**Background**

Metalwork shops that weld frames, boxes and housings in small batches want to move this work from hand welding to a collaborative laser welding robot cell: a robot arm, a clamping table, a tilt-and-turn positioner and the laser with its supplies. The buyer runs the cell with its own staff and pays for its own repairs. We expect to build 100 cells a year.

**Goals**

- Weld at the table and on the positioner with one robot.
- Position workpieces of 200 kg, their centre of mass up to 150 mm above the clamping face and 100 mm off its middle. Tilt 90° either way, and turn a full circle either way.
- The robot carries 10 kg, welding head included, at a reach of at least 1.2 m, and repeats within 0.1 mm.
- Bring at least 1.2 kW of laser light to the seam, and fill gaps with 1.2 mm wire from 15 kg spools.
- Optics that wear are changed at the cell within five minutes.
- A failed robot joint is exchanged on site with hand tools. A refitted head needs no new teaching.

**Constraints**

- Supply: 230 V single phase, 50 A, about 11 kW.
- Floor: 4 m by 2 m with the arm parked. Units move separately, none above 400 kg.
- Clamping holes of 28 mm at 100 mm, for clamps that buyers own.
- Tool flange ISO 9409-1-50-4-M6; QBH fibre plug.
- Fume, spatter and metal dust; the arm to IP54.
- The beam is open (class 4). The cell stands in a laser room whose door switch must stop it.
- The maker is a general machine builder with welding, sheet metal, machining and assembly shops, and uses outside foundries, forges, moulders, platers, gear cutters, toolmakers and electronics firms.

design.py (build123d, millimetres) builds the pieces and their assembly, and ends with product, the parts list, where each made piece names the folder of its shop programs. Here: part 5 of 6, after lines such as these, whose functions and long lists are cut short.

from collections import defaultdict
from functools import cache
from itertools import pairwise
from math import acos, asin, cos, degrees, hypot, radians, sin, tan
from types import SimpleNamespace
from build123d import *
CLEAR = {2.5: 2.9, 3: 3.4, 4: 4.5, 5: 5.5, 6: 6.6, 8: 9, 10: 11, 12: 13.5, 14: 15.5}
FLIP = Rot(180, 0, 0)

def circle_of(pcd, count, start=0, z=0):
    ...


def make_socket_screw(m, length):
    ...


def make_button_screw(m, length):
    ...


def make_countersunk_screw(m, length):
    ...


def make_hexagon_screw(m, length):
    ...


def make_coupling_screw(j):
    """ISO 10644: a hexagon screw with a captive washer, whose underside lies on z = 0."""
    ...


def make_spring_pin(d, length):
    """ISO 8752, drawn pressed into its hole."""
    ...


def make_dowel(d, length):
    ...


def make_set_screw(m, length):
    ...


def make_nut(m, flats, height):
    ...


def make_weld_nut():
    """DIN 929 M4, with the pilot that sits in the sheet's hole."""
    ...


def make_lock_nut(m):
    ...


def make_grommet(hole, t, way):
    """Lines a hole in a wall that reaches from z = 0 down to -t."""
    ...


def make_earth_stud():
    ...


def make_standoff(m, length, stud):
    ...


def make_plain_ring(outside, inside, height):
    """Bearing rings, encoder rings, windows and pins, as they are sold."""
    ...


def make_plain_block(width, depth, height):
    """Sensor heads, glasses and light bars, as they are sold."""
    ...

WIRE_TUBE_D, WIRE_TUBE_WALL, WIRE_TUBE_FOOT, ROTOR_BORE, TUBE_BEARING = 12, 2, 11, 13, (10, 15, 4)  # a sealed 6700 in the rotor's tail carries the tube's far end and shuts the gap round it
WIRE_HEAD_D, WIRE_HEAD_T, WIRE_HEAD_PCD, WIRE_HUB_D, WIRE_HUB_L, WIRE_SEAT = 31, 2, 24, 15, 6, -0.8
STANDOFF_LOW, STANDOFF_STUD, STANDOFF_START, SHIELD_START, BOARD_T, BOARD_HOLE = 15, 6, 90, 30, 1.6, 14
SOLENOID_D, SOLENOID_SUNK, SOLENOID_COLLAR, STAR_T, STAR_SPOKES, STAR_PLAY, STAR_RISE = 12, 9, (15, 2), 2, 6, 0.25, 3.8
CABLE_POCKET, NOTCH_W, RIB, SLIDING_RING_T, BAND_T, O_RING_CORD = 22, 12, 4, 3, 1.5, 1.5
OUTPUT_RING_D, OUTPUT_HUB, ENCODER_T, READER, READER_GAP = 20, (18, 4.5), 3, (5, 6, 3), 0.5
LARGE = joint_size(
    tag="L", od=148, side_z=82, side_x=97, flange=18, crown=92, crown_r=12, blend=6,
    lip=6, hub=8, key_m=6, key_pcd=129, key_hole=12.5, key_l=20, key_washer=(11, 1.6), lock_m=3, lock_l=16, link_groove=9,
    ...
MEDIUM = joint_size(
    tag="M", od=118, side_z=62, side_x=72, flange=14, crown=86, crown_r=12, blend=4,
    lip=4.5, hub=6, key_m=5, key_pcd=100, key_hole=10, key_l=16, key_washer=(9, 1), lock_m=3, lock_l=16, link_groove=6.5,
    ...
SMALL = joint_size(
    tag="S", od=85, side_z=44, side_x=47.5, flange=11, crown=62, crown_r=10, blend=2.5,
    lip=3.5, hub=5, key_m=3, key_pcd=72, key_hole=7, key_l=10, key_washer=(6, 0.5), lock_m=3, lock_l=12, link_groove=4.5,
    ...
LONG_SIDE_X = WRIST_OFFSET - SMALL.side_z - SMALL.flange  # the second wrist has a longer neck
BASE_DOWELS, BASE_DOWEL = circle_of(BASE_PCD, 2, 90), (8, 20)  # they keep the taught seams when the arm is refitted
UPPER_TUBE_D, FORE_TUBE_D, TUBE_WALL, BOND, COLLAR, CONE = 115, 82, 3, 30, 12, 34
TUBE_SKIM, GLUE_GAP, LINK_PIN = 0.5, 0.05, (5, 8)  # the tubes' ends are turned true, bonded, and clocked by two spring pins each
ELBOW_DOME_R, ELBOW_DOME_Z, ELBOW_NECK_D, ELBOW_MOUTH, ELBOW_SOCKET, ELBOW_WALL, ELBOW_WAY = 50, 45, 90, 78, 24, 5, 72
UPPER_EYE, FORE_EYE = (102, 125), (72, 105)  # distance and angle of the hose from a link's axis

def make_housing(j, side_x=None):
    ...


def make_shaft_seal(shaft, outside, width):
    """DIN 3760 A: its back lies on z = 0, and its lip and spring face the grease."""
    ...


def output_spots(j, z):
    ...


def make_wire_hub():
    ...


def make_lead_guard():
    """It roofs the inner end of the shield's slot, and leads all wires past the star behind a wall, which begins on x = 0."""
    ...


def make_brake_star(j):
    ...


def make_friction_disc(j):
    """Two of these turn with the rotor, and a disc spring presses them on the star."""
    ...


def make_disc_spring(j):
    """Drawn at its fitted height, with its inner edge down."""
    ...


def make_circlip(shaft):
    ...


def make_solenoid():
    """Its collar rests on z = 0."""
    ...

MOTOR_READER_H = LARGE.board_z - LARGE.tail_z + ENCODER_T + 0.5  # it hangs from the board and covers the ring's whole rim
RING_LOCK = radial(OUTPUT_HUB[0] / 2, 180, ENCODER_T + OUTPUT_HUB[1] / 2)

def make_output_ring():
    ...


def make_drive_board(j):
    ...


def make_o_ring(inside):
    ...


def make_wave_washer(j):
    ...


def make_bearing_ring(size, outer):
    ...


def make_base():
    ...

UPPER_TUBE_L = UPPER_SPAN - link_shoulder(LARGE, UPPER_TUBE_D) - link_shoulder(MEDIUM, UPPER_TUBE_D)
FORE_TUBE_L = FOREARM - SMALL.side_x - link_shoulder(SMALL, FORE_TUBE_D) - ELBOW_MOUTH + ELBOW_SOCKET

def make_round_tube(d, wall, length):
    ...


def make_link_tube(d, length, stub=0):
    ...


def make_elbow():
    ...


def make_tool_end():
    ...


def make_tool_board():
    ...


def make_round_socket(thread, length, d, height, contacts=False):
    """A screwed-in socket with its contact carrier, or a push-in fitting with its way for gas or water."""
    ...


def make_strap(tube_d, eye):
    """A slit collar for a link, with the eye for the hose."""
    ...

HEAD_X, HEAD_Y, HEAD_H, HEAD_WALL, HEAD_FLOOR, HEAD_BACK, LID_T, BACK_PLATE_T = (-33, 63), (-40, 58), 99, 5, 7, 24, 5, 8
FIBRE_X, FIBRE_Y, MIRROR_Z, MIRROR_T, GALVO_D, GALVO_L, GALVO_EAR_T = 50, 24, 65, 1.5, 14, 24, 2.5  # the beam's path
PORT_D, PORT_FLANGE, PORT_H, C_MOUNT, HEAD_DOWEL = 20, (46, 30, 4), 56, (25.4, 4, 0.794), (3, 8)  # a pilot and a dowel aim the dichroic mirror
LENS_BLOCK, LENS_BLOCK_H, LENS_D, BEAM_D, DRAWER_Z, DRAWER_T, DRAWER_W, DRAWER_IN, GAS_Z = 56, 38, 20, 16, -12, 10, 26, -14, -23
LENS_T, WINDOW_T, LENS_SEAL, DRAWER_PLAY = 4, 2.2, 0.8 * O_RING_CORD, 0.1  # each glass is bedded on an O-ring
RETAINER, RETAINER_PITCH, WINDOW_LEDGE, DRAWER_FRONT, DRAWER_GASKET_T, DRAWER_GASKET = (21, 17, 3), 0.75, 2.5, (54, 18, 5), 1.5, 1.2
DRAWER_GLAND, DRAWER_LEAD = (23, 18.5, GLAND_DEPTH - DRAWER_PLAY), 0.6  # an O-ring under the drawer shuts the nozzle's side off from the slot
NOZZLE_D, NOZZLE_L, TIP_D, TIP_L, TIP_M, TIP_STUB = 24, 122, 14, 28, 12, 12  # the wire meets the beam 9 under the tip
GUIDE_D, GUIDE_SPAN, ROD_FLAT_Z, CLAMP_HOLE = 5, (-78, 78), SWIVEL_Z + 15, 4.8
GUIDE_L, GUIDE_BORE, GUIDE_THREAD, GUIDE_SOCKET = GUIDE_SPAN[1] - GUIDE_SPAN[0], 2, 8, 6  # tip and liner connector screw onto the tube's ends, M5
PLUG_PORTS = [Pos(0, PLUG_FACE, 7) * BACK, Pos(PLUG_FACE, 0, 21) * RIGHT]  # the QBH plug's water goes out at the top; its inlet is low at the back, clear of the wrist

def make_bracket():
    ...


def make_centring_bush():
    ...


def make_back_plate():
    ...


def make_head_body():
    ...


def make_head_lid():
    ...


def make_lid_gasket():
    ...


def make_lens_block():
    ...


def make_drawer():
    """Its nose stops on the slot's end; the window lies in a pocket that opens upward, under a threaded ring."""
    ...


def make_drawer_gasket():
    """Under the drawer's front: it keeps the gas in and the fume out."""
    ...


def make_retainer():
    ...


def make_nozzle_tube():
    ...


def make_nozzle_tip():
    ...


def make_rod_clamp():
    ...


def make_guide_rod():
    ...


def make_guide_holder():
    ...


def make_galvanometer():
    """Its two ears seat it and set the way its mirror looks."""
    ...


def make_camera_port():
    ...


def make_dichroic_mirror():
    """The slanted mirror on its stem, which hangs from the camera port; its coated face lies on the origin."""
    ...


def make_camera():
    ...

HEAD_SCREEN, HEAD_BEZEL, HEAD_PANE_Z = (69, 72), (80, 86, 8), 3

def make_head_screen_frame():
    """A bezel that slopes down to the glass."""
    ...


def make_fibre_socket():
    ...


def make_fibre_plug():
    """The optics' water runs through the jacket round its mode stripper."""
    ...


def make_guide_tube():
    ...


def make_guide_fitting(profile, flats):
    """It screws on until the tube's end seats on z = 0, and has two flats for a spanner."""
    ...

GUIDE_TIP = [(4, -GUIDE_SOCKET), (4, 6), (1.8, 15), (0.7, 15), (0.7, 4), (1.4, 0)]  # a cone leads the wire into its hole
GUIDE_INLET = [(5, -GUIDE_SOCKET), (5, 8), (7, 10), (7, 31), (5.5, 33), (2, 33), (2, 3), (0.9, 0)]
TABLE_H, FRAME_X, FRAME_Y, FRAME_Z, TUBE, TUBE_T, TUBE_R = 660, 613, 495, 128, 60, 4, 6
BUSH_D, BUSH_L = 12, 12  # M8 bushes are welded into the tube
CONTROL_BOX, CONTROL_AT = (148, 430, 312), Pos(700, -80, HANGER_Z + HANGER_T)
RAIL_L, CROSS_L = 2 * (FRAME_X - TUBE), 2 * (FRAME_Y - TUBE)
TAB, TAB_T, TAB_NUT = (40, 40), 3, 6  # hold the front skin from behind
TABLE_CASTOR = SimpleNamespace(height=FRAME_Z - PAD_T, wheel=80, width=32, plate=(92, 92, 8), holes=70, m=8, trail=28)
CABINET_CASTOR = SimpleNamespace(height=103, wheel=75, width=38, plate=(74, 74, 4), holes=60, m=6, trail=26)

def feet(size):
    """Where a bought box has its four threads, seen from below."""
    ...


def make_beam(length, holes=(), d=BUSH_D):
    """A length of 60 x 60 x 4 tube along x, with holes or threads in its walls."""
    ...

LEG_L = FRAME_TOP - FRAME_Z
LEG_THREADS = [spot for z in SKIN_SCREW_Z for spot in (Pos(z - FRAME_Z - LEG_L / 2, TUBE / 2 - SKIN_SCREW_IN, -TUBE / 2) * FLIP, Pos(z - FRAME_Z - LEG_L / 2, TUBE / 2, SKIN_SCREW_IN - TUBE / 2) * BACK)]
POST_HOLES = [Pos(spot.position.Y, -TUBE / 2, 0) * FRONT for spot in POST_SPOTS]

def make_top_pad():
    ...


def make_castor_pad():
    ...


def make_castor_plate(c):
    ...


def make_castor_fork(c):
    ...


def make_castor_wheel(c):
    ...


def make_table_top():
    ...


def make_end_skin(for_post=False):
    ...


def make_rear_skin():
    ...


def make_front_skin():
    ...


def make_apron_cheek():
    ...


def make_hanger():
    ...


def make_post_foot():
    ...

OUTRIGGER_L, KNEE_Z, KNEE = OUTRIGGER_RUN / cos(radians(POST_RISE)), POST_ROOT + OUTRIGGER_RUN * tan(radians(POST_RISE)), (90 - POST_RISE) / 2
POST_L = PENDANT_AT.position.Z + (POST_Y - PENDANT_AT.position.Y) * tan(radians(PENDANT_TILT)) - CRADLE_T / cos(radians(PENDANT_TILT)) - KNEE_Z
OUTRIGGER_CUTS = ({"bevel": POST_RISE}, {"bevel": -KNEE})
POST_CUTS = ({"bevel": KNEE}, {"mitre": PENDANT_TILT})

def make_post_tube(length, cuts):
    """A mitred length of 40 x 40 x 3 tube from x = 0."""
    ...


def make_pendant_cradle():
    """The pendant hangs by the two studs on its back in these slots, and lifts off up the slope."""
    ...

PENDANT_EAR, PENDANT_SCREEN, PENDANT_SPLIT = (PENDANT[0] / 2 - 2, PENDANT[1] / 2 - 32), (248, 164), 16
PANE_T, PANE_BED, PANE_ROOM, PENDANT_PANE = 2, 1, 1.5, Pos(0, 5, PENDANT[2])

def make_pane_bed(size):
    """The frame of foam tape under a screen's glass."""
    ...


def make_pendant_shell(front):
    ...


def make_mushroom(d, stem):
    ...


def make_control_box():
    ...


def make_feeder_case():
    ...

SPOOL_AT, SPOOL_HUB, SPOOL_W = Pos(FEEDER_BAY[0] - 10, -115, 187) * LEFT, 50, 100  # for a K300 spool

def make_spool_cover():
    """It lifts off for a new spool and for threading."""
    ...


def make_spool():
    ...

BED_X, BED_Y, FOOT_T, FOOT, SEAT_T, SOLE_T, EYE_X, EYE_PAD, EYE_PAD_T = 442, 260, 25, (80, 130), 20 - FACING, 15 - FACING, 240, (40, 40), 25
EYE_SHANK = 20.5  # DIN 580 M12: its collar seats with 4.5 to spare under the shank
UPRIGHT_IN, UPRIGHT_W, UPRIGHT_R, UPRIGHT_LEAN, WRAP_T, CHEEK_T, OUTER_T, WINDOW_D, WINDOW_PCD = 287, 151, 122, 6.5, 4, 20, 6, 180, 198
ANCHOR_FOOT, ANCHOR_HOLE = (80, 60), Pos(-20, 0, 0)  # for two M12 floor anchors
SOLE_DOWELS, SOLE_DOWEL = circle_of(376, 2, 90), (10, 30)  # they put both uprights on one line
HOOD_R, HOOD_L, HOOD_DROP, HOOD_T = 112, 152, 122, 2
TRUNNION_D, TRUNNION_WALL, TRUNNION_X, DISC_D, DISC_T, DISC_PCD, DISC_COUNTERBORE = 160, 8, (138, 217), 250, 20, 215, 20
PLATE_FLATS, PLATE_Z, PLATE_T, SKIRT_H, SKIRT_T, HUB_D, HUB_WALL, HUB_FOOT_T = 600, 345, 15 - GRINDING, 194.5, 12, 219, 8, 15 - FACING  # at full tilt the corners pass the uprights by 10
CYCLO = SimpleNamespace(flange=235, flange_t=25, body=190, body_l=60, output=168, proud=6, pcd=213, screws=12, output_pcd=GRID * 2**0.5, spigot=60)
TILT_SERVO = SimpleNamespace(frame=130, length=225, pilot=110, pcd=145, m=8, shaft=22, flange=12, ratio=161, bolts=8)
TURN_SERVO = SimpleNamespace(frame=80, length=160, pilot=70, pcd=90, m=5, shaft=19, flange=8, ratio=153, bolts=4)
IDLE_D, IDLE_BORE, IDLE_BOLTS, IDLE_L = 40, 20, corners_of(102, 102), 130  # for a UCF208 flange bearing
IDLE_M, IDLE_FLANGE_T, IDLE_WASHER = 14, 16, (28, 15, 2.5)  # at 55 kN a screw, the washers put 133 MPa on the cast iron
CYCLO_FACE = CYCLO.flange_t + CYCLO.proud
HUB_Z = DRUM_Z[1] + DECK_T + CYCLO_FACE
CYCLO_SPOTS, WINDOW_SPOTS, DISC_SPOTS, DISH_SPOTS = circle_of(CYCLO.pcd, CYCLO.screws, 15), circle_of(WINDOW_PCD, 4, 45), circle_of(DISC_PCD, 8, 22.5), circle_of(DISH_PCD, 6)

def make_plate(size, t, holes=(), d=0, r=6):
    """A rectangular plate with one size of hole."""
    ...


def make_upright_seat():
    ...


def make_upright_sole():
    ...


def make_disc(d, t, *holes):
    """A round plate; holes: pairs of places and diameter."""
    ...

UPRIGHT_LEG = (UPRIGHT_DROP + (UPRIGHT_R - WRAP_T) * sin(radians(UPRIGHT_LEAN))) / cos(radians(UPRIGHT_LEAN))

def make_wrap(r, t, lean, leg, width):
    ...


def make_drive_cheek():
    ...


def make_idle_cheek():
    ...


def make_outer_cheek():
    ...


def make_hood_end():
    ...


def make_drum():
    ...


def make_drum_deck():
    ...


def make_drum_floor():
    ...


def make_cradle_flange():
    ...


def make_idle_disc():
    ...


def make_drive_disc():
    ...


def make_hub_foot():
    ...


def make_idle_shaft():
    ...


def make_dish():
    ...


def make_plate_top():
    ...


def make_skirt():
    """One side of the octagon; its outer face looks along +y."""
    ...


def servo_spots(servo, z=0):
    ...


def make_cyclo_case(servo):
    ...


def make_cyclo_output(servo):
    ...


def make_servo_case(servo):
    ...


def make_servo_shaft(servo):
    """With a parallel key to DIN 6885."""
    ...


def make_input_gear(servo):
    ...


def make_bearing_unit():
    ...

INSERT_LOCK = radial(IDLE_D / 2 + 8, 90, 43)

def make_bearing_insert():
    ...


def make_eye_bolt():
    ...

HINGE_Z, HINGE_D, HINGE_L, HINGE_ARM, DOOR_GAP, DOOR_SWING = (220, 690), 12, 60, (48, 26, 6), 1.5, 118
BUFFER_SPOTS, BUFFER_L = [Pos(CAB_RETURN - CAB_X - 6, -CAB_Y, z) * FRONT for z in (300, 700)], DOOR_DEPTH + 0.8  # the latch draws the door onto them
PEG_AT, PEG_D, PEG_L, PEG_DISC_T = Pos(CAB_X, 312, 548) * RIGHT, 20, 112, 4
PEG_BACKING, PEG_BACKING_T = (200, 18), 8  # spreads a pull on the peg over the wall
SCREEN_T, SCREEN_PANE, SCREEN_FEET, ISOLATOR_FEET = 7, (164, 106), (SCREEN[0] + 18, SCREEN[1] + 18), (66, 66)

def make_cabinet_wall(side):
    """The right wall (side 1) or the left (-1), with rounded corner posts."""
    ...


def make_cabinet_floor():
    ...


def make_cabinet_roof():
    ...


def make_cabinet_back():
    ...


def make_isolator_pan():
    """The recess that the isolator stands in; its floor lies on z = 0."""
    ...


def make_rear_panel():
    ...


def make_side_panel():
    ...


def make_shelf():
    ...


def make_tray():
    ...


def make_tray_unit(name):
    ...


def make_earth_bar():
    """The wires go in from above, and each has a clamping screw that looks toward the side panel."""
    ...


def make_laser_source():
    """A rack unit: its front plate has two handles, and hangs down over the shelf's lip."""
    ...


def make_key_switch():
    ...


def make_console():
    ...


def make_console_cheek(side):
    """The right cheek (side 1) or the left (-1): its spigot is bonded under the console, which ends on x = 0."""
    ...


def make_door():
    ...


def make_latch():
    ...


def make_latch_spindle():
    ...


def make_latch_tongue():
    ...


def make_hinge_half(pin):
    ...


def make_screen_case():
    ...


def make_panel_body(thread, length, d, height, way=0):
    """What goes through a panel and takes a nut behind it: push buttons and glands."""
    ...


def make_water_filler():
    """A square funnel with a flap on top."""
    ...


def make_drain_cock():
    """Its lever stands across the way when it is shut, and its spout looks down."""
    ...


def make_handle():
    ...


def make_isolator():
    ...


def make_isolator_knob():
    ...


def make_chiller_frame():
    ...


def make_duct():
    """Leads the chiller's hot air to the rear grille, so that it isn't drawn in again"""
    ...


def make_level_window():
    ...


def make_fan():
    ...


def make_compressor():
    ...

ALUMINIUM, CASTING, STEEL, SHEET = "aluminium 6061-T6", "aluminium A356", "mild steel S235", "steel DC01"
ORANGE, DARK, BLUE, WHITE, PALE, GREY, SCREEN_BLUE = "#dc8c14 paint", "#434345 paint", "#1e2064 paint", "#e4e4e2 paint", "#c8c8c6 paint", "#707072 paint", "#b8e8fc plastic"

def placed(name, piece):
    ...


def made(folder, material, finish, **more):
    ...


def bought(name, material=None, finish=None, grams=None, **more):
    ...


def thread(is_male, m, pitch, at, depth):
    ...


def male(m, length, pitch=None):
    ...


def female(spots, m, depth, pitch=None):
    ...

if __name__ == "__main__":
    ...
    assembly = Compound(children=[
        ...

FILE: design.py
        *placed("Carrier O-ring S", make_o_ring(SMALL.bearing[1])),  # Carrier O-ring S
        *placed("Flange O-ring S", make_o_ring(SMALL.spline_d - 2 * O_RING_CORD)),  # Flange O-ring S
        *placed("Bearing 6804 inner", make_bearing_ring(SMALL.bearing, False)),  # Bearing 6804 inner
        *placed("Bearing 6804 outer", make_bearing_ring(SMALL.bearing, True)),  # Bearing 6804 outer
        *placed("Wave washer S", make_wave_washer(SMALL)),  # Wave washer S
        *placed("Disc spring S", make_disc_spring(SMALL)),  # Disc spring S
        *placed("Brake star S", make_brake_star(SMALL)),  # Brake star S
        *placed("Friction disc S", make_friction_disc(SMALL)),  # Friction disc S
        *placed("Circlip 18", make_circlip(SMALL.nose_d)),  # Circlip 18
        *placed("Circlip 20", make_circlip(SMALL.bearing[0])),  # Circlip 20
        *placed("Shaft seal 20", make_shaft_seal(*SMALL.seal)),  # Shaft seal 20
        *placed("Drive board S", make_drive_board(SMALL)),  # Drive board S
        *placed("Wire hub", make_wire_hub()),  # Wire hub
        *placed("Hub O-ring", make_o_ring(WIRE_HUB_D)),  # Hub O-ring
        *placed("Lead guard", make_lead_guard()),  # Lead guard
        *placed("Long housing S", make_housing(SMALL, LONG_SIDE_X)),  # Long housing S
        *placed("Brake solenoid", make_solenoid()),  # Brake solenoid
        *placed("Brake pin", make_plain_ring(4, 0, SOLENOID_SUNK + 1)),  # Brake pin
        *placed("Motor encoder ring 32", make_plain_ring(LARGE.encoder_d, LARGE.nose_d + 0.08, ENCODER_T)),  # Motor encoder ring 32
        *placed("Motor encoder ring 28", make_plain_ring(SMALL.encoder_d, SMALL.nose_d + 0.08, ENCODER_T)),  # Motor encoder ring 28
        *placed("Output encoder ring", make_output_ring()),  # Output encoder ring
        *placed("Encoder reader", make_plain_block(*READER)),  # Encoder reader
        *placed("Motor encoder reader", make_plain_block(*READER[:2], MOTOR_READER_H)),  # Motor encoder reader
        *placed("Tube bearing inner", make_bearing_ring(TUBE_BEARING, False)),  # Tube bearing inner
        *placed("Tube bearing outer", make_bearing_ring(TUBE_BEARING, True)),  # Tube bearing outer
        *placed("Coupling screw M6x20", make_coupling_screw(LARGE)),  # Coupling screw M6x20
        *placed("Coupling screw M5x16", make_coupling_screw(MEDIUM)),  # Coupling screw M5x16
        *placed("Coupling screw M3x10", make_coupling_screw(SMALL)),  # Coupling screw M3x10
        *placed("Link pin", make_spring_pin(*LINK_PIN)),  # Link pin
        *placed("Standoff M3x15", make_standoff(3, 15, STANDOFF_STUD)),  # Standoff M3x15
        *placed("Standoff M3x30", make_standoff(3, SMALL.standoff, STANDOFF_STUD)),  # Standoff M3x30
        *placed("Standoff M3x50", make_standoff(3, MEDIUM.standoff, STANDOFF_STUD)),  # Standoff M3x50
        *placed("Standoff M3x55", make_standoff(3, LARGE.standoff, STANDOFF_STUD)),  # Standoff M3x55
        *placed("Base dowel", make_dowel(*BASE_DOWEL)),  # Base dowel
        *placed("Arm base", make_base()),  # Arm base
        *placed("Upper arm tube", make_link_tube(UPPER_TUBE_D, UPPER_TUBE_L)),  # Upper arm tube
        *placed("Forearm tube", make_link_tube(FORE_TUBE_D, FORE_TUBE_L, ELBOW_SOCKET)),  # Forearm tube
        *placed("Elbow", make_elbow()),  # Elbow
        *placed("Tool end", make_tool_end()),  # Tool end
        *placed("Tool board", make_tool_board()),  # Tool board
        *placed("Board spacer", make_plain_ring(6, 3.2, 3)),  # Board spacer
        *placed("Supply socket", make_round_socket(20, 12, 27, 22, True)),  # Supply socket
        *placed("Tool socket", make_round_socket(8, 6, 11, 12, True)),  # Tool socket
        *placed("Upper arm strap", make_strap(UPPER_TUBE_D, UPPER_EYE)),  # Upper arm strap
        *placed("Forearm strap", make_strap(FORE_TUBE_D, FORE_EYE)),  # Forearm strap
        *placed("Lock nut M5", make_lock_nut(5)),  # Lock nut M5
        *placed("Dowel", make_dowel(6, 12)),  # Dowel
        *placed("Head bracket", make_bracket()),  # Head bracket
        *placed("Centring bush", make_centring_bush()),  # Centring bush
        *placed("Head back plate", make_back_plate()),  # Head back plate
        *placed("Head body", make_head_body()),  # Head body
        *placed("Head lid", make_head_lid()),  # Head lid
        *placed("Lid gasket", make_lid_gasket()),  # Lid gasket
        *placed("Lens block", make_lens_block()),  # Lens block
        *placed("Window drawer", make_drawer()),  # Window drawer
        *placed("Drawer gasket", make_drawer_gasket()),  # Drawer gasket
        *placed("Drawer O-ring", make_o_ring(DRAWER_GLAND[0] - 2 * O_RING_CORD)),  # Drawer O-ring
        *placed("Window retainer", make_retainer()),  # Window retainer
        *placed("Nozzle tube", make_nozzle_tube()),  # Nozzle tube
        *placed("Nozzle tip", make_nozzle_tip()),  # Nozzle tip
        *placed("Rod clamp", make_rod_clamp()),  # Rod clamp
        *placed("Guide rod", make_guide_rod()),  # Guide rod
        *placed("Guide holder", make_guide_holder()),  # Guide holder
        *placed("Guide tube", make_guide_tube()),  # Guide tube
        *placed("Wire tip", make_guide_fitting(GUIDE_TIP, 7)),  # Wire tip
        *placed("Liner connector", make_guide_fitting(GUIDE_INLET, 8)),  # Liner connector
        *placed("Galvanometer", make_galvanometer()),  # Galvanometer
        *placed("Galvanometer mirror", make_plain_block(11, MIRROR_T, 12)),  # Galvanometer mirror
        *placed("Head dowel", make_dowel(*HEAD_DOWEL)),  # Head dowel
        *placed("Camera port", make_camera_port()),  # Camera port
        *placed("Dichroic mirror", make_dichroic_mirror()),  # Dichroic mirror
        *placed("Camera", make_camera()),  # Camera
        *placed("Fibre socket", make_fibre_socket()),  # Fibre socket
        *placed("Collimator lens", make_plain_ring(10, 0, 3)),  # Collimator lens
        *placed("Fibre plug", make_fibre_plug()),  # Fibre plug

        *placed("Head screen frame", make_head_screen_frame()),  # Head screen frame
        *placed("Head screen", make_plain_block(*HEAD_SCREEN, 1)),  # Head screen
        *placed("Focusing lens", make_plain_ring(LENS_D, 0, LENS_T)),  # Focusing lens
        *placed("Protective window", make_plain_ring(LENS_D, 0, WINDOW_T)),  # Protective window
        *placed("Lens seal", make_o_ring(LENS_D - 2 * O_RING_CORD)),  # Lens seal
        *placed("Water plug", make_set_screw(5, 5)),  # Water plug
        *placed("Push-in fitting", make_round_socket(5, 5, 11, 18)),  # Push-in fitting
        *placed("Table leg", make_beam(LEG_L, LEG_THREADS, 4)),  # Table leg
        *placed("Bottom rail", make_beam(RAIL_L)),  # Bottom rail
        *placed("Top rail", make_beam(RAIL_L)),  # Top rail
        *placed("Top pad", make_top_pad()),  # Top pad
        *placed("Cross rail", make_beam(CROSS_L)),  # Cross rail
        *placed("Post rail", make_beam(CROSS_L, POST_HOLES)),  # Post rail
        *placed("Threaded bush", make_plain_ring(BUSH_D - 0.1, 8, BUSH_L)),  # Threaded bush
        *placed("Earth stud", make_earth_stud()),  # Earth stud
        *placed("Castor pad", make_castor_pad()),  # Castor pad
        *placed("Table top", make_table_top()),  # Table top
        *placed("Right skin", make_end_skin(True)),  # Right skin
        *placed("Left skin", make_end_skin()),  # Left skin
        *placed("Rear skin", make_rear_skin()),  # Rear skin
        *placed("Front skin", make_front_skin()),  # Front skin
        *placed("Apron cheek", make_apron_cheek()),  # Apron cheek
        *placed("Skin tab", make_plate(TAB, TAB_T, [Pos()], CLEAR[6], 2)),  # Skin tab
        *placed("Weld nut", make_nut(6, 11, TAB_NUT)),  # Weld nut
        *placed("Hanger", make_hanger()),  # Hanger
        *placed("Post foot", make_post_foot()),  # Post foot
        *placed("Outrigger", make_post_tube(OUTRIGGER_L, OUTRIGGER_CUTS)),  # Outrigger
        *placed("Pendant post", make_post_tube(POST_L, POST_CUTS)),  # Pendant post
        *placed("Pendant cradle", make_pendant_cradle()),  # Pendant cradle
        *placed("Table castor plate", make_castor_plate(TABLE_CASTOR)),  # Table castor plate
        *placed("Table castor fork", make_castor_fork(TABLE_CASTOR)),  # Table castor fork
        *placed("Table castor wheel", make_castor_wheel(TABLE_CASTOR)),  # Table castor wheel
        *placed("Cabinet castor plate", make_castor_plate(CABINET_CASTOR)),  # Cabinet castor plate
        *placed("Cabinet castor fork", make_castor_fork(CABINET_CASTOR)),  # Cabinet castor fork
        *placed("Cabinet castor wheel", make_castor_wheel(CABINET_CASTOR)),  # Cabinet castor wheel
        *placed("Wire feeder", make_feeder_case()),  # Wire feeder
        *placed("Wire spool", make_spool()),  # Wire spool
        *placed("Spool nut", make_nut(SPOOL_HUB, 70, 16)),  # Spool nut
        *placed("Spool cover", make_spool_cover()),  # Spool cover
        *placed("Control box", make_control_box()),  # Control box
        *placed("Control box stop", make_mushroom(28, 8)),  # Control box stop
        *placed("Control box collar", make_plain_ring(34, 0, 2)),  # Control box collar
        *placed("Green lamp", make_plain_ring(18, 0, 4)),  # Green lamp
        *placed("Red lamp", make_plain_ring(18, 0, 4)),  # Red lamp
        *placed("Pendant back", make_pendant_shell(False)),  # Pendant back
        *placed("Pendant front", make_pendant_shell(True)),  # Pendant front
        *placed("Pendant screen", make_plain_block(*PENDANT_SCREEN, PANE_T)),  # Pendant screen
        *placed("Pendant screen bed", make_pane_bed(PENDANT_SCREEN)),  # Pendant screen bed
        *placed("Pendant stop", make_mushroom(28, 8)),  # Pendant stop
        *placed("Pendant sleeve", make_plain_ring(15, 6.5, 42)),  # Pendant sleeve
        *placed("Bed beam", make_beam(2 * BED_X)),  # Bed beam
        *placed("Eye pad", make_plate(EYE_PAD, EYE_PAD_T, [Pos()], 12)),  # Eye pad
        *placed("Bed tie", make_beam(2 * (BED_Y - TUBE))),  # Bed tie
        *placed("Upright seat", make_upright_seat()),  # Upright seat
        *placed("Bed foot", make_plate(FOOT, FOOT_T)),  # Bed foot
        *placed("Anchor foot", make_plate(ANCHOR_FOOT, FOOT_T, [ANCHOR_HOLE], 14)),  # Anchor foot
        *placed("Cheek grommet", make_grommet(30, OUTER_T, 10)),  # Cheek grommet
        *placed("Cable grip", make_plain_ring(IDLE_BORE + 1, 10, 20)),  # Cable grip
        *placed("Upright sole", make_upright_sole()),  # Upright sole
        *placed("Upright dowel", make_dowel(*SOLE_DOWEL)),  # Upright dowel
        *placed("Drive cheek", make_drive_cheek()),  # Drive cheek
        *placed("Idle cheek", make_idle_cheek()),  # Idle cheek
        *placed("Outer cheek", make_outer_cheek()),  # Outer cheek
        *placed("Upright wrap", make_wrap(UPRIGHT_R, WRAP_T, UPRIGHT_LEAN, UPRIGHT_LEG, UPRIGHT_W)),  # Upright wrap
        *placed("Hood wrap", make_wrap(HOOD_R, HOOD_T, 0, HOOD_DROP, HOOD_L - 0.5)),  # Hood wrap
        *placed("Hood floor", make_plate((2 * (HOOD_R - HOOD_T), HOOD_L - 0.5), HOOD_T, r=0.5)),  # Hood floor
        *placed("Hood end", make_hood_end()),  # Hood end
        *placed("Window lid", make_disc(WINDOW_PCD + 20, HOOD_T, (WINDOW_SPOTS, CLEAR[6]))),  # Window lid
        *placed("Hood pillar", make_standoff(6, HOOD_L - HOOD_T, 8)),  # Hood pillar
        *placed("Drum", make_drum()),  # Drum
        *placed("Trunnion", make_round_tube(TRUNNION_D, TRUNNION_WALL, TRUNNION_X[1] - TRUNNION_X[0])),  # Trunnion
        *placed("Cradle flange", make_cradle_flange()),  # Cradle flange
        *placed("Drum deck", make_drum_deck()),  # Drum deck
        *placed("Drum floor", make_drum_floor()),  # Drum floor
        *placed("Drum dish", make_dish()),  # Drum dish
        *placed("Drive disc", make_drive_disc()),  # Drive disc
        *placed("Idle disc", make_idle_disc()),  # Idle disc
        *placed("Idle shaft", make_idle_shaft()),  # Idle shaft
        *placed("Plate top", make_plate_top()),  # Plate top
        *placed("Plate skirt", make_skirt()),  # Plate skirt
        *placed("Plate hub", make_round_tube(HUB_D, HUB_WALL, PLATE_Z - PLATE_T - HUB_Z - HUB_FOOT_T)),  # Plate hub
        *placed("Hub foot", make_hub_foot()),  # Hub foot
        *placed("Tilt reducer case", make_cyclo_case(TILT_SERVO)),  # Tilt reducer case
        *placed("Tilt reducer output", make_cyclo_output(TILT_SERVO)),  # Tilt reducer output
        *placed("Tilt input gear", make_input_gear(TILT_SERVO)),  # Tilt input gear
        *placed("Tilt servo", make_servo_case(TILT_SERVO)),  # Tilt servo
        *placed("Tilt servo shaft", make_servo_shaft(TILT_SERVO)),  # Tilt servo shaft
        *placed("Turn reducer case", make_cyclo_case(TURN_SERVO)),  # Turn reducer case
        *placed("Turn reducer output", make_cyclo_output(TURN_SERVO)),  # Turn reducer output
        *placed("Turn input gear", make_input_gear(TURN_SERVO)),  # Turn input gear
        *placed("Turn servo", make_servo_case(TURN_SERVO)),  # Turn servo
        *placed("Turn servo shaft", make_servo_shaft(TURN_SERVO)),  # Turn servo shaft
        *placed("Flange bearing", make_bearing_unit()),  # Flange bearing
        *placed("Flange bearing insert", make_bearing_insert()),  # Flange bearing insert
        *placed("Washer M14", make_plain_ring(*IDLE_WASHER)),  # Washer M14
        *placed("Eye bolt", make_eye_bolt()),  # Eye bolt
        *placed("Cabinet floor", make_cabinet_floor()),  # Cabinet floor
        *placed("Right wall", make_cabinet_wall(1)),  # Right wall
        *placed("Left wall", make_cabinet_wall(-1)),  # Left wall
        *placed("Cabinet shelf", make_shelf()),  # Cabinet shelf
        *placed("Electrics tray", make_tray()),  # Electrics tray
        *placed("Isolator pan", make_isolator_pan()),  # Isolator pan
        *placed("Cabinet back", make_cabinet_back()),  # Cabinet back
        *placed("Cabinet roof", make_cabinet_roof()),  # Cabinet roof
        *placed("Peg disc", make_disc(92, PEG_DISC_T)),  # Peg disc
        *placed("Peg backing", make_plate(PEG_BACKING, PEG_BACKING_T, r=2)),  # Peg backing
        *placed("Hinge arm", make_plate(HINGE_ARM[:2], HINGE_ARM[2], r=1)),  # Hinge arm
        *placed("Hose peg", make_round_tube(PEG_D, 2, PEG_L)),  # Hose peg
        *placed("Side panel", make_side_panel()),  # Side panel
        *placed("Rear panel", make_rear_panel()),  # Rear panel
        *placed("Small weld nut", make_weld_nut()),  # Small weld nut
        *placed("Door buffer", make_plain_ring(10, 0, BUFFER_L)),  # Door buffer
        *placed("Console", make_console()),  # Console
        *placed("Right console cheek", make_console_cheek(1)),  # Right console cheek
        *placed("Left console cheek", make_console_cheek(-1)),  # Left console cheek
        *placed("Door", make_door()),  # Door
        *placed("Hinge pin", make_hinge_half(True)),  # Hinge pin
        *placed("Hinge sleeve", make_hinge_half(False)),  # Hinge sleeve
        *placed("Door latch", make_latch()),  # Door latch
        *placed("Latch spindle", make_latch_spindle()),  # Latch spindle
        *placed("Latch tongue", make_latch_tongue()),  # Latch tongue
        *placed("Gland nut M20", make_nut(20, 26, 6)),  # Gland nut M20
        *placed("Panel nut M22", make_nut(22, 27, 6)),  # Panel nut M22
        *placed("Gland nut M25", make_nut(25, 32, 6)),  # Gland nut M25
        *placed("Gland nut M50", make_nut(50, 60, 6)),  # Gland nut M50
        *placed("Hose gland", make_panel_body(50, 14, 60, 32, 38)),  # Hose gland
        *placed("Cable gland", make_panel_body(20, 10, 26, 24, 10.5)),  # Cable gland
        *placed("Mains gland", make_panel_body(25, 10, 32, 26, 16.5)),  # Mains gland
        *placed("Water filler", make_water_filler()),  # Water filler
        *placed("Drain cock", make_drain_cock()),  # Drain cock
        *placed("Level window", make_level_window()),  # Level window
        *placed("Interlock socket", make_panel_body(20, 10, 25, 14)),  # Interlock socket
        *placed("Start button", make_panel_body(22, 45, 25, 4)),  # Start button
        *placed("Laser button", make_panel_body(22, 45, 25, 4)),  # Laser button
        *placed("Stop button body", make_panel_body(22, 45, 29, 10)),  # Stop button body
        *placed("Stop button", make_mushroom(40, 6)),  # Stop button
        *placed("Touch panel", make_screen_case()),  # Touch panel
        *placed("Touch panel glass", make_plain_block(*SCREEN_PANE, PANE_T)),  # Touch panel glass
        *placed("Touch panel bed", make_pane_bed(SCREEN_PANE)),  # Touch panel bed
        *placed("Light bar", make_plain_block(9, 500, 4)),  # Light bar
        *placed("Cabinet handle", make_handle()),  # Cabinet handle
        *placed("Isolator", make_isolator()),  # Isolator
        *placed("Isolator knob", make_isolator_knob()),  # Isolator knob
        *placed("Breaker board", make_tray_unit("Breaker board")),  # Breaker board
        *placed("Safety relay", make_tray_unit("Safety relay")),  # Safety relay
        *placed("Contact block", make_tray_unit("Contact block")),  # Contact block
        *placed("Earth bar", make_earth_bar()),  # Earth bar
        *placed("Drive contactor", make_tray_unit("Drive contactor")),  # Drive contactor
        *placed("Process controller", make_tray_unit("Process controller")),  # Process controller
        *placed("Head supply", make_tray_unit("Head supply")),  # Head supply
        *placed("Control supply", make_tray_unit("Control supply")),  # Control supply
        *placed("Servo drive", make_tray_unit("Servo drive")),  # Servo drive
        *placed("Gas valve", make_tray_unit("Gas valve")),  # Gas valve
        *placed("Mains filter", make_tray_unit("Mains filter")),  # Mains filter
        *placed("Laser source", make_laser_source()),  # Laser source
        *placed("Laser key switch", make_key_switch()),  # Laser key switch
        *placed("Chiller duct", make_duct()),  # Chiller duct
        *placed("Chiller frame", make_chiller_frame()),  # Chiller frame
        *placed("Chiller fan", make_fan()),  # Chiller fan
        *placed("Chiller condenser", make_plain_block(400, 40, 365)),  # Chiller condenser
        *placed("Chiller compressor", make_compressor()),  # Chiller compressor
        *placed("Chiller tank", make_plain_block(240, 200, 260)),  # Chiller tank
        *placed("Chiller pump", make_plain_ring(110, 0, 190)),  # Chiller pump
        *placed("Button screw M3x6", make_button_screw(3, 6)),  # Button screw M3x6
        *placed("Button screw M3x8", make_button_screw(3, 8)),  # Button screw M3x8
        *placed("Button screw M4x6", make_button_screw(4, 6)),  # Button screw M4x6
        *placed("Button screw M4x8", make_button_screw(4, 8)),  # Button screw M4x8
        *placed("Button screw M4x10", make_button_screw(4, 10)),  # Button screw M4x10
        *placed("Button screw M4x12", make_button_screw(4, 12)),  # Button screw M4x12
        *placed("Button screw M5x8", make_button_screw(5, 8)),  # Button screw M5x8
        *placed("Button screw M6x8", make_button_screw(6, 8)),  # Button screw M6x8
        *placed("Button screw M6x10", make_button_screw(6, 10)),  # Button screw M6x10
        *placed("Button screw M6x12", make_button_screw(6, 12)),  # Button screw M6x12
        *placed("Countersunk screw M3x8", make_countersunk_screw(3, 8)),  # Countersunk screw M3x8
        *placed("Countersunk screw M5x16", make_countersunk_screw(5, 16)),  # Countersunk screw M5x16
        *placed("Countersunk screw M8x25", make_countersunk_screw(8, 25)),  # Countersunk screw M8x25
        *placed("Hexagon screw M10x35", make_hexagon_screw(10, 35)),  # Hexagon screw M10x35
        *placed("Hexagon screw M12x30", make_hexagon_screw(12, 30)),  # Hexagon screw M12x30
        *placed("Set screw M3x4", make_set_screw(3, 4)),  # Set screw M3x4
        *placed("Set screw M3x12", make_set_screw(3, 12)),  # Set screw M3x12
        *placed("Set screw M3x16", make_set_screw(3, 16)),  # Set screw M3x16
        *placed("Set screw M4x6", make_set_screw(4, 6)),  # Set screw M4x6
        *placed("Set screw M6x8", make_set_screw(6, 8)),  # Set screw M6x8
        *placed("Set screw M6x16", make_set_screw(6, 16)),  # Set screw M6x16
        *placed("Socket screw M3x8", make_socket_screw(3, 8)),  # Socket screw M3x8
        *placed("Socket screw M3x10", make_socket_screw(3, 10)),  # Socket screw M3x10
        *placed("Socket screw M3x12", make_socket_screw(3, 12)),  # Socket screw M3x12
        *placed("Socket screw M3x16", make_socket_screw(3, 16)),  # Socket screw M3x16
        *placed("Socket screw M3x25", make_socket_screw(3, 25)),  # Socket screw M3x25
        *placed("Socket screw M4x12", make_socket_screw(4, 12)),  # Socket screw M4x12
        *placed("Socket screw M4x16", make_socket_screw(4, 16)),  # Socket screw M4x16
        *placed("Socket screw M4x30", make_socket_screw(4, 30)),  # Socket screw M4x30
        *placed("Socket screw M4x45", make_socket_screw(4, 45)),  # Socket screw M4x45
        *placed("Socket screw M4x60", make_socket_screw(4, 60)),  # Socket screw M4x60
        *placed("Socket screw M5x16", make_socket_screw(5, 16)),  # Socket screw M5x16
        *placed("Socket screw M5x20", make_socket_screw(5, 20)),  # Socket screw M5x20
        *placed("Socket screw M5x25", make_socket_screw(5, 25)),  # Socket screw M5x25
        *placed("Socket screw M5x40", make_socket_screw(5, 40)),  # Socket screw M5x40
        *placed("Socket screw M6x10", make_socket_screw(6, 10)),  # Socket screw M6x10
        *placed("Socket screw M6x16", make_socket_screw(6, 16)),  # Socket screw M6x16
        *placed("Socket screw M6x20", make_socket_screw(6, 20)),  # Socket screw M6x20
        *placed("Socket screw M8x16", make_socket_screw(8, 16)),  # Socket screw M8x16
        *placed("Socket screw M8x25", make_socket_screw(8, 25)),  # Socket screw M8x25
        *placed("Socket screw M10x30", make_socket_screw(10, 30)),  # Socket screw M10x30
        *placed("Socket screw M12x25", make_socket_screw(12, 25)),  # Socket screw M12x25
        *placed("Socket screw M12x35", make_socket_screw(12, 35)),  # Socket screw M12x35
        *placed("Socket screw M14x35", make_socket_screw(14, 35)),  # Socket screw M14x35
    ])

    product = {
        "name": "Collaborative laser welding cell with tilt-turn positioner",
        "yearly": 100,
        "pieces": {
            "Housing L": made("housing_l", CASTING, ORANGE),
            "Flange L": made("flange_l", "aluminium 7075-T6", "black anodised aluminium"),
            "Rotor shaft L": made("rotor_shaft_l", "steel C45", "steel"),
            "Wire tube L": made("wire_tube_l", "stainless steel 304", "stainless steel"),
            "End shield L": made("end_shield_l", ALUMINIUM, "aluminium"),
            "Cap L": made("cap_l", "ABS", "#3f3f41 plastic"),
            "Cap gasket L": made("cap_gasket_l", "foam", "black rubber"),
            "Sliding ring L": made("sliding_ring_l", "acetal (POM)", "black plastic"),
            "Band L": made("band_l", "rubber NBR", "#39393b rubber"),
            "Link band L": made("link_band_l", "rubber NBR", "#39393b rubber"),
            "Link end L": made("link_end_l", ALUMINIUM, ORANGE),
            "Flexspline L": bought("strain wave reducer, high-torque hat unit with crossed roller bearing, size 32, 120 to 1, 281 N m on average, peak 459", "alloy steel", "blackened steel", 1400),
            "Circular spline L": bought("strain wave reducer, high-torque hat unit with crossed roller bearing, size 32, 120 to 1, 281 N m on average, peak 459", "alloy steel", "steel", 1150, threads=female([spot * FLIP for spot in output_spots(LARGE, 0)], LARGE.m, 3 * LARGE.m)),
            "Wave generator L": bought("strain wave reducer, high-torque hat unit with crossed roller bearing, size 32, 120 to 1, 281 N m on average, peak 459", "alloy steel", "steel", 420),
            "Stator L": bought("frameless motor stator 115 x 25, 48 V, 3.2 N m at 3000 rpm, 25 A", "laminated silicon steel", "steel", 550),
            "Winding L": bought("frameless motor stator 115 x 25, 48 V, 3.2 N m at 3000 rpm, 25 A", "copper, potted", "copper", 185),
            "Magnet ring L": bought("frameless motor rotor 115 x 25", "steel ring with neodymium magnets", "nickel", 367),
            "O-ring L": bought("ORING 121x1.5"),
            "Seal carrier L": made("seal_carrier_l", ALUMINIUM, "aluminium"),
            "Carrier O-ring L": bought("ORING 47x1.5"),
            "Flange O-ring L": bought("ORING 81x1.5"),
            "Bearing 6005 inner": bought("BEARING 6005"),
            "Bearing 6005 outer": bought("BEARING 6005"),
            "Wave washer L": bought("wave spring washer for bearing 6005, 2.5 free, 90 N at 0.8", "spring steel", "blackened steel", 0.8, flexible=True),
            "Disc spring L": bought("disc spring 36 x 22.4 x 1, 2 free, 930 N at 1.4", "spring steel", "blackened steel", 4.9),
            "Brake star L": made("brake_star_l", "spring steel", "steel"),
            "Friction disc L": made("friction_disc_l", "phosphor bronze", "bronze"),
            "Circlip 22": bought("shaft circlip DIN 471 22 x 1.2, groove 21 x 1.3", "spring steel", "blackened steel", 1.5, flexible=True),
            "Circlip 25": bought("shaft circlip DIN 471 25 x 1.2, groove 23.9 x 1.3", "spring steel", "blackened steel", 1.9, flexible=True),
            "Shaft seal 25": bought("rotary shaft seal 25 x 40 x 7, type A, nbr", "rubber", "black rubber", 11.8),
            "Drive board L": made("drive_board_l", "FR4", "green"),
            "Housing M": made("housing_m", CASTING, ORANGE),
            "Flange M": made("flange_m", "aluminium 7075-T6", "black anodised aluminium"),
            "Rotor shaft M": made("rotor_shaft_m", "steel C45", "steel"),
            "Wire tube M": made("wire_tube_m", "stainless steel 304", "stainless steel"),
            "End shield M": made("end_shield_m", ALUMINIUM, "aluminium"),
            "Cap M": made("cap_m", "ABS", "#3f3f41 plastic"),
            "Cap gasket M": made("cap_gasket_m", "foam", "black rubber"),
            "Sliding ring M": made("sliding_ring_m", "acetal (POM)", "black plastic"),
            "Band M": made("band_m", "rubber NBR", "#39393b rubber"),
            "Link band M": made("link_band_m", "rubber NBR", "#39393b rubber"),
            "Link end M": made("link_end_m", ALUMINIUM, ORANGE),
            "Flexspline M": bought("strain wave reducer, high-torque hat unit with crossed roller bearing, size 25, 100 to 1, 140 N m on average, peak 204", "alloy steel", "blackened steel", 700),
            "Circular spline M": bought("strain wave reducer, high-torque hat unit with crossed roller bearing, size 25, 100 to 1, 140 N m on average, peak 204", "alloy steel", "steel", 530, threads=female([spot * FLIP for spot in output_spots(MEDIUM, 0)], MEDIUM.m, 3 * MEDIUM.m)),
            "Wave generator M": bought("strain wave reducer, high-torque hat unit with crossed roller bearing, size 25, 100 to 1, 140 N m on average, peak 204", "alloy steel", "steel", 210),
            "Stator M": bought("frameless motor stator 85 x 23, 48 V, 1.9 N m at 2600 rpm, 13 A", "laminated silicon steel", "steel", 290),
            "Winding M": bought("frameless motor stator 85 x 23, 48 V, 1.9 N m at 2600 rpm, 13 A", "copper, potted", "copper", 85),
            "Magnet ring M": bought("frameless motor rotor 85 x 23", "steel ring with neodymium magnets", "nickel", 191),
            "O-ring M": bought("ORING 92x1.5"),
            "Seal carrier M": made("seal_carrier_m", ALUMINIUM, "aluminium"),
            "Carrier O-ring M": bought("ORING 37x1.5"),
            "Flange O-ring M": bought("ORING 62x1.5"),
            "Bearing 6805 inner": bought("BEARING 6805"),
            "Bearing 6805 outer": bought("BEARING 6805"),
            "Wave washer M": bought("wave spring washer for bearing 6805, 2.5 free, 50 N at 0.8", "spring steel", "blackened steel", 0.8, flexible=True),
            "Disc spring M": bought("disc spring 36 x 22.4 x 0.8, 1.9 free, 550 N at 1.4", "spring steel", "blackened steel", 3.9),
            "Housing S": made("housing_s", CASTING, ORANGE),
            "Flange S": made("flange_s", "aluminium 7075-T6", "black anodised aluminium"),
            "Rotor shaft S": made("rotor_shaft_s", "steel C45", "steel"),
            "Wire tube S": made("wire_tube_s", "stainless steel 304", "stainless steel"),
            "End shield S": made("end_shield_s", ALUMINIUM, "aluminium"),
            "Cap S": made("cap_s", "ABS", "#3f3f41 plastic"),
            "Cap gasket S": made("cap_gasket_s", "foam", "black rubber"),
            "Sliding ring S": made("sliding_ring_s", "acetal (POM)", "black plastic"),
            "Band S": made("band_s", "rubber NBR", "#39393b rubber"),
            "Link band S": made("link_band_s", "rubber NBR", "#39393b rubber"),
            "Link end S": made("link_end_s", ALUMINIUM, ORANGE),
            "Flexspline S": bought("strain wave reducer, high-torque hat unit with crossed roller bearing, size 17, 100 to 1, 31 N m, peak 70", "alloy steel", "blackened steel", 340),
            "Circular spline S": bought("strain wave reducer, high-torque hat unit with crossed roller bearing, size 17, 100 to 1, 31 N m, peak 70", "alloy steel", "steel", 220, threads=female([spot * FLIP for spot in output_spots(SMALL, 0)], SMALL.m, 3 * SMALL.m)),
            "Wave generator S": bought("strain wave reducer, high-torque hat unit with crossed roller bearing, size 17, 100 to 1, 31 N m, peak 70", "alloy steel", "steel", 80),
            "Stator S": bought("frameless motor stator 60 x 10, 48 V, 0.5 N m at 4000 rpm, 5.5 A", "laminated silicon steel", "steel", 68),
            "Winding S": bought("frameless motor stator 60 x 10, 48 V, 0.5 N m at 4000 rpm, 5.5 A", "copper, potted", "copper", 35),
            "Magnet ring S": bought("frameless motor rotor 60 x 10", "steel ring with neodymium magnets", "nickel", 54),
            "O-ring S": bought("ORING 65x1.5"),
            "Seal carrier S": made("seal_carrier_s", ALUMINIUM, "aluminium"),
            "Carrier O-ring S": bought("ORING 32x1.5"),
            "Flange O-ring S": bought("ORING 42x1.5"),
            "Bearing 6804 inner": bought("BEARING 6804"),
            "Bearing 6804 outer": bought("BEARING 6804"),
            "Wave washer S": bought("wave spring washer for bearing 6804, 2.5 free, 40 N at 0.8", "spring steel", "blackened steel", 0.8, flexible=True),
            "Disc spring S": bought("disc spring 28 x 18.4 x 0.5, 1.35 free, 220 N at 1", "spring steel", "blackened steel", 1.4),
            "Brake star S": made("brake_star_s", "spring steel", "steel"),
            "Friction disc S": made("friction_disc_s", "phosphor bronze", "bronze"),
            "Circlip 18": bought("shaft circlip DIN 471 18 x 1.2, groove 17 x 1.3", "spring steel", "blackened steel", 1.1, flexible=True),
            "Circlip 20": bought("shaft circlip DIN 471 20 x 1.2, groove 19 x 1.3", "spring steel", "blackened steel", 1.3, flexible=True),
            "Shaft seal 20": bought("rotary shaft seal 20 x 35 x 7, type A, nbr", "rubber", "black rubber", 10),
            "Drive board S": made("drive_board_s", "FR4", "green"),
            "Wire hub": made("wire_hub", ALUMINIUM, "aluminium"),
            "Hub O-ring": bought("ORING 15x1.5"),
            "Lead guard": made("lead_guard", "PA12", "white plastic"),
            "Long housing S": made("long_housing_s", CASTING, ORANGE),
            "Brake solenoid": bought("tubular pull solenoid 12 x 11 with collar, 48 V 2 W, spring return, stroke 3", "steel and copper", "zinc steel", 9),
            "Brake pin": bought("tubular pull solenoid 12 x 11 with collar, 48 V 2 W, spring return, stroke 3", "hardened steel", "steel", 1),
            "Motor encoder ring 32": bought("magnetic encoder ring 32, incremental, 12800 steps", "steel with a magnetised rim", "blackened steel", 9),
            "Motor encoder ring 28": bought("magnetic encoder ring 28, incremental, 12800 steps", "steel with a magnetised rim", "blackened steel", 9),
            "Output encoder ring": bought("magnetic encoder ring 20 on a hub for a 10 mm shaft, absolute 18 bit", "steel with a magnetised rim", "blackened steel", 11, threads=female([RING_LOCK], 3, 4)),
            "Encoder reader": bought("magnetic encoder read head 3.3 V, board mount", "epoxy", "black plastic", 0.3),
            "Motor encoder reader": bought("magnetic encoder read head 3.3 V on a riser, board mount, sensor 5 from the board", "epoxy", "black plastic", 0.5),
            "Tube bearing inner": bought("sealed ball bearing 6700-2RS, 10 x 15 x 4", "bearing steel", "steel", 0.8),
            "Tube bearing outer": bought("sealed ball bearing 6700-2RS, 10 x 15 x 4", "bearing steel", "steel", 1.1),
            **{f"Coupling screw M{j.key_m}x{j.key_l}": bought(f"hexagon screw with captive washer ISO 10644 M{j.key_m} x {j.key_l}, class 8.8", "steel", "zinc steel", grams, threads=male(j.key_m, j.key_l - j.key_washer[1]))
               for j, grams in ((LARGE, 7), (MEDIUM, 4), (SMALL, 0.9))},
            "Link pin": bought("slotted spring pin ISO 8752 5 x 8, heavy duty", "spring steel", "blackened steel", 0.7),
            **{f"Standoff M3x{length}": bought(f"hexagon spacer M3 x {length} with 6 mm stud, nickel-plated brass", "brass", "nickel", length / 5, threads=male(3, STANDOFF_STUD) + female([Pos(0, 0, length)], 3, 7.5))
               for length in (STANDOFF_LOW, SMALL.standoff, MEDIUM.standoff, LARGE.standoff)},
            "Base dowel": bought("ISO2338 8x20"),
            "Arm base": made("arm_base", ALUMINIUM, DARK),
            "Upper arm tube": made("upper_arm_tube", ALUMINIUM, ORANGE),
            "Forearm tube": made("forearm_tube", ALUMINIUM, ORANGE),
            "Elbow": made("elbow", CASTING, ORANGE),
            "Tool end": made("tool_end", ALUMINIUM, "black anodised aluminium"),
            "Tool board": made("tool_board", "FR4", "green"),
            "Board spacer": bought("spacer sleeve 3.2 x 6 x 3, nylon", "nylon", "white plastic", 0.1),
            "Supply socket": bought("circular socket M20, 2 x 30 A and 2 signal poles", "brass", "nickel", 45, threads=male(20, 12, 1.5)),
            "Tool socket": bought("circular socket M8, 8 poles, 24 V", "brass", "nickel", 8, threads=male(8, 6, 1)),
            "Upper arm strap": made("upper_arm_strap", "PA12", "#3f3f41 plastic"),
            "Forearm strap": made("forearm_strap", "PA12", "#3f3f41 plastic"),
            "Lock nut M5": bought("ISO7040 M5"),
            "Dowel": bought("ISO2338 6x12"),
            "Head bracket": made("head_bracket", "aluminium 5052-H32", "aluminium"),
            "Centring bush": made("centring_bush", "stainless steel 303", "stainless steel"),
            "Head back plate": made("head_back_plate", ALUMINIUM, "aluminium"),
            "Head body": made("head_body", ALUMINIUM, "aluminium", threads=female([Pos(FIBRE_X, FIBRE_Y, HEAD_H)], 14, HEAD_FLOOR + 2, 1)),
            "Head lid": made("head_lid", ALUMINIUM, "aluminium"),
            "Lid gasket": made("lid_gasket", "silicone", "black rubber"),
            "Lens block": made("lens_block", ALUMINIUM, "aluminium", threads=female([Pos(0, 0, -LENS_BLOCK_H) * FLIP], 20, 9.5, 1.5)),
            "Window drawer": made("window_drawer", ALUMINIUM, "black anodised aluminium"),
            "Drawer gasket": made("drawer_gasket", "silicone", "black rubber"),
            "Drawer O-ring": bought("ORING 20x1.5"),
            "Window retainer": bought("threaded retaining ring M21 x 0.75 for 20 mm optics", "aluminium", "black anodised aluminium", 0.9, threads=[thread(True, RETAINER[0], RETAINER_PITCH, Pos(0, 0, RETAINER[2]), RETAINER[2])]),
            "Head dowel": bought("ISO2338 3x8"),
            "Nozzle tube": made("nozzle_tube", ALUMINIUM, "aluminium", threads=[thread(True, 20, 1.5, Pos(0, 0, 7.5), 5), *female([Pos(0, 0, -NOZZLE_L) * FLIP], TIP_M, TIP_STUB + 2, 1)]),
            "Nozzle tip": made("nozzle_tip", "brass C360", "brass", threads=[thread(True, TIP_M, 1, Pos(0, 0, TIP_STUB), TIP_STUB - 2)]),
            "Rod clamp": made("rod_clamp", ALUMINIUM, "aluminium"),
            "Guide rod": made("guide_rod", ALUMINIUM, "aluminium"),
            "Guide holder": made("guide_holder", ALUMINIUM, "aluminium"),
            "Guide tube": made("guide_tube", "stainless steel 304", "stainless steel", threads=[thread(True, GUIDE_D, None, at, GUIDE_THREAD) for at in (FLIP, Pos(0, 0, GUIDE_L))]),
            "Wire tip": bought("screw-on wire feed tip M5 for 1.2 mm wire", "brass", "brass", 4, threads=female([Pos()], GUIDE_D, GUIDE_SOCKET)),
            "Liner connector": bought("screw-on wire liner quick connector M5", "brass", "brass", 28, threads=female([Pos()], GUIDE_D, GUIDE_SOCKET)),
            "Galvanometer": bought("flanged galvanometer scanner 14 mm with mirror, +-15 V", "steel", "blackened steel", 25),
            "Galvanometer mirror": bought("flanged galvanometer scanner 14 mm with mirror, +-15 V", "glass", "chrome", 0.5),
            "Camera port": bought("flanged coaxial viewing port with dichroic mirror and C-mount", "aluminium", "grey anodised aluminium", 85, threads=[thread(True, C_MOUNT[0], C_MOUNT[2], Pos(0, 0, PORT_H + C_MOUNT[1]), C_MOUNT[1])]),
            "Dichroic mirror": bought("flanged coaxial viewing port with dichroic mirror and C-mount", "glass", "clear", 1),
            "Camera": bought("C-mount camera 24 V 2 W", "aluminium", "#e2600c paint", 140, threads=female([FLIP], C_MOUNT[0], C_MOUNT[1] + 1, C_MOUNT[2])),
            "Fibre socket": bought("water-cooled QBH fibre plug and socket with 50 mm collimator", "stainless steel", "stainless steel", 140, threads=male(14, 7, 1)),
            "Collimator lens": bought("water-cooled QBH fibre plug and socket with 50 mm collimator", "glass", "clear", 0.5),
            "Fibre plug": bought("water-cooled QBH fibre plug and socket with 50 mm collimator", "stainless steel", "stainless steel", 90, threads=female(PLUG_PORTS, 5, 7)),
            "Head screen frame": bought("touch display 3.5 inch, 24 V", "aluminium", "aluminium", 50),
            "Head screen": bought("touch display 3.5 inch, 24 V", "glass", "#b8d0d8 plastic", 12),
            "Focusing lens": bought("fused silica lens 20 mm, focal length 200, for 1080 nm", "glass", "clear", 3),
            "Protective window": bought("fused silica window 20 x 2.2, for 1080 nm", "glass", "clear", 1.5),
            "Lens seal": bought("ORING 17x1.5"),
            "Water plug": bought("screw plug M5 x 5 with hexagon socket, stainless A4", "stainless steel", "stainless steel", 0.5, threads=male(5, 5)),
            "Push-in fitting": bought("push-in fitting M5 for 6 mm hose", "brass", "nickel", 6, threads=male(5, 5)),

            "Table leg": made("table_leg", STEEL, GREY),
            "Bottom rail": made("bottom_rail", STEEL, GREY),
            "Top rail": made("bottom_rail", STEEL, GREY),
            "Top pad": made("top_pad", STEEL, GREY),
            "Cross rail": made("cross_rail", STEEL, GREY),
            "Post rail": made("post_rail", STEEL, GREY),
            "Threaded bush": bought("weld-in threaded bush M8, 12 x 12", "steel", "steel", 6, threads=female([Pos(0, 0, BUSH_L)], 8, BUSH_L)),
            "Earth stud": bought("earth weld stud M6 x 12 with ring terminal and lock nut", "steel", "zinc steel", 6),
            "Castor pad": made("castor_pad", STEEL, GREY),
            "Table top": made("table_top", STEEL, "blackened steel"),
            "Right skin": made("right_skin", SHEET, BLUE),
            "Left skin": made("left_skin", SHEET, BLUE),
            "Rear skin": made("rear_skin", SHEET, BLUE),
            "Front skin": made("front_skin", SHEET, WHITE),
            "Apron cheek": made("apron_cheek", SHEET, WHITE),
            "Skin tab": made("skin_tab", STEEL, GREY),
            "Weld nut": bought("weld nut M6", "steel", "steel", 3.5, threads=female([Pos(0, 0, TAB_NUT)], 6, TAB_NUT)),
            "Hanger": made("hanger", STEEL, BLUE),
            "Post foot": made("post_foot", STEEL, BLUE),
            "Outrigger": made("outrigger", STEEL, BLUE),
            "Pendant post": made("pendant_post", STEEL, BLUE),
            "Pendant cradle": made("pendant_cradle", STEEL, BLUE),
            "Table castor plate": bought("swivel castor with brake, 80 x 32 polyurethane, 200 kg", "steel", "#8c1418 paint", 480),
            "Table castor fork": bought("swivel castor with brake, 80 x 32 polyurethane, 200 kg", "steel", "zinc steel", 420),
            "Table castor wheel": bought("swivel castor with brake, 80 x 32 polyurethane, 200 kg", "polyurethane", "#4a4a4c rubber", 220),
            "Cabinet castor plate": bought("swivel castor with brake, 75 x 38 polyurethane, 120 kg", "steel", "black paint", 120),
            "Cabinet castor fork": bought("swivel castor with brake, 75 x 38 polyurethane, 120 kg", "steel", "black paint", 380),
            "Cabinet castor wheel": bought("swivel castor with brake, 75 x 38 polyurethane, 120 kg", "polyurethane", "#38383a rubber", 200),
            "Wire feeder": bought("wire feeder 24 V 60 W with stepper motor, on rubber feet", "steel", "black paint", 12500, threads=[thread(True, SPOOL_HUB, 3, SPOOL_AT * Pos(0, 0, SPOOL_W + 20), 20)]),
            "Wire spool": bought("welding wire 1.2 mm, 15 kg on a K300 spool", "stainless wire", "stainless steel", 15000),
            "Spool nut": bought("spool nut M50 x 3", "nylon", "black plastic", 40, threads=female([Pos(0, 0, 16)], SPOOL_HUB, 16, 3)),
            "Spool cover": bought("lift-off spool cover of the wire feeder", "steel", "black paint", 1500),
            "Control box": bought("arm controller 230 V, 48 V 25 A out, with safety circuit and stop button", "steel", DARK, 15000, threads=female(feet(CONTROL_BOX), 6, 18)),
            "Control box stop": bought("arm controller 230 V, 48 V 25 A out, with safety circuit and stop button", "plastic", "red plastic", 20),
            "Control box collar": bought("arm controller 230 V, 48 V 25 A out, with safety circuit and stop button", "plastic", "yellow plastic", 2),
            "Green lamp": bought("arm controller 230 V, 48 V 25 A out, with safety circuit and stop button", "plastic", "#6aa06e plastic", 5),
            "Red lamp": bought("arm controller 230 V, 48 V 25 A out, with safety circuit and stop button", "plastic", "#b8484c plastic", 5),
            "Pendant back": bought("teach pendant 12 inch, 24 V, with stop button, hanging studs and 4 m lead", "ABS", "#4a4a4c plastic", 900),
            "Pendant front": bought("teach pendant 12 inch, 24 V, with stop button, hanging studs and 4 m lead", "ABS", "#f0a020 plastic", 400),
            "Pendant screen": bought("teach pendant 12 inch, 24 V, with stop button, hanging studs and 4 m lead", "glass", SCREEN_BLUE, 400),
            "Pendant screen bed": bought("teach pendant 12 inch, 24 V, with stop button, hanging studs and 4 m lead", "foam", "black rubber", 1),
            "Pendant stop": bought("teach pendant 12 inch, 24 V, with stop button, hanging studs and 4 m lead", "plastic", "red plastic", 20),
            "Pendant sleeve": bought("teach pendant 12 inch, 24 V, with stop button, hanging studs and 4 m lead", "plastic", "#d8d8ee plastic", 8),
            "Bed beam": made("bed_beam", STEEL, PALE),
            "Eye pad": made("eye_pad", STEEL, PALE),
            "Bed tie": made("bed_tie", STEEL, PALE),
            "Upright seat": made("upright_seat", STEEL, PALE),
            "Bed foot": made("bed_foot", STEEL, PALE),
            "Anchor foot": made("anchor_foot", STEEL, PALE),
            "Cheek grommet": bought("rubber grommet for a 30 mm hole, 6 mm panel, pierced for a 10 mm cable", "rubber", "black rubber", 7),
            "Cable grip": bought("slit rubber strain relief bush 21 x 20 for a 10 mm cable", "rubber", "black rubber", 6),
            "Upright sole": made("upright_sole", STEEL, PALE),
            "Upright dowel": bought("ISO2338 10x30"),
            "Drive cheek": made("drive_cheek", STEEL, PALE),
            "Idle cheek": made("idle_cheek", STEEL, PALE),
            "Outer cheek": made("outer_cheek", STEEL, PALE),
            "Upright wrap": made("upright_wrap", STEEL, PALE),
            "Hood wrap": made("hood_wrap", SHEET, PALE),
            "Hood floor": made("hood_floor", SHEET, PALE),
            "Hood end": made("hood_end", SHEET, PALE),
            "Window lid": made("window_lid", SHEET, PALE),
            "Hood pillar": bought("hexagon spacer M6 x 150 with 8 mm stud, steel", "steel", "zinc steel", 100, threads=male(6, 8) + female([Pos(0, 0, HOOD_L - HOOD_T)], 6, 15)),
            "Drum": made("drum", STEEL, PALE),
            "Trunnion": made("trunnion", STEEL, PALE),
            "Cradle flange": made("cradle_flange", STEEL, PALE),
            "Drum deck": made("drum_deck", STEEL, PALE),
            "Drum floor": made("drum_floor", STEEL, PALE),
            "Drum dish": made("drum_dish", SHEET, PALE),
            "Drive disc": made("drive_disc", STEEL, PALE),
            "Idle disc": made("idle_disc", STEEL, PALE),
            "Idle shaft": made("idle_shaft", "structural steel S355", PALE),
            "Plate top": made("plate_top", STEEL, "blackened steel"),
            "Plate skirt": made("plate_skirt", STEEL, "blackened steel"),
            "Plate hub": made("plate_hub", STEEL, "blackened steel"),
            "Hub foot": made("hub_foot", STEEL, "blackened steel"),
            "Tilt reducer case": bought("cycloidal reducer with angular contact output bearings and lip seals, 161 to 1, 1225 N m, peak 3060", "steel", PALE, 7500, threads=female([spot * FLIP for spot in servo_spots(TILT_SERVO, -CYCLO.body_l)], TILT_SERVO.m, 16)),
            "Tilt reducer output": bought("cycloidal reducer with angular contact output bearings and lip seals, 161 to 1, 1225 N m, peak 3060", "steel", "steel", 9500, threads=female(circle_of(CYCLO.output_pcd, TILT_SERVO.bolts, 45, CYCLO_FACE), 12, 24)),
            "Tilt input gear": bought("cycloidal reducer with angular contact output bearings and lip seals, 161 to 1, 1225 N m, peak 3060", "steel", "steel", 170),
            "Tilt servo": bought("AC servo motor 2 kW, 200 V, 9.55 N m at 2000 rpm, with brake and absolute encoder", "steel and copper", "black paint", 10500),
            "Tilt servo shaft": bought("AC servo motor 2 kW, 200 V, 9.55 N m at 2000 rpm, with brake and absolute encoder", "steel", "steel", 600),
            "Turn reducer case": bought("cycloidal reducer with angular contact output bearings and lip seals, 153 to 1, 780 N m", "steel", PALE, 7500, threads=female([spot * FLIP for spot in servo_spots(TURN_SERVO, -CYCLO.body_l)], TURN_SERVO.m, 16)),
            "Turn reducer output": bought("cycloidal reducer with angular contact output bearings and lip seals, 153 to 1, 780 N m", "steel", "steel", 9500, threads=female(circle_of(CYCLO.output_pcd, TURN_SERVO.bolts, 45, CYCLO_FACE), 12, 24)),
            "Turn input gear": bought("cycloidal reducer with angular contact output bearings and lip seals, 153 to 1, 780 N m", "steel", "steel", 170),
            "Turn servo": bought("AC servo motor 0.75 kW, 200 V, 2.4 N m at 3000 rpm, with brake and absolute encoder", "steel and copper", "black paint", 3050),
            "Turn servo shaft": bought("AC servo motor 0.75 kW, 200 V, 2.4 N m at 3000 rpm, with brake and absolute encoder", "steel", "steel", 350),
            "Flange bearing": bought("four-bolt flange bearing for a 40 mm shaft, with grub screw", "cast iron", "blue paint", 1400),
            "Flange bearing insert": bought("four-bolt flange bearing for a 40 mm shaft, with grub screw", "bearing steel", "steel", 370, threads=female([INSERT_LOCK * Pos(0, 0, -1.5)], 6, 6.5)),
            "Washer M14": bought("ISO7089 M14"),
            "Eye bolt": bought("eye bolt DIN580 M12, 340 kg", "steel", PALE, 180, threads=male(12, EYE_SHANK)),
            "Cabinet floor": made("cabinet_floor", STEEL, WHITE),
            "Right wall": made("right_wall", SHEET, WHITE),
            "Left wall": made("left_wall", SHEET, WHITE),
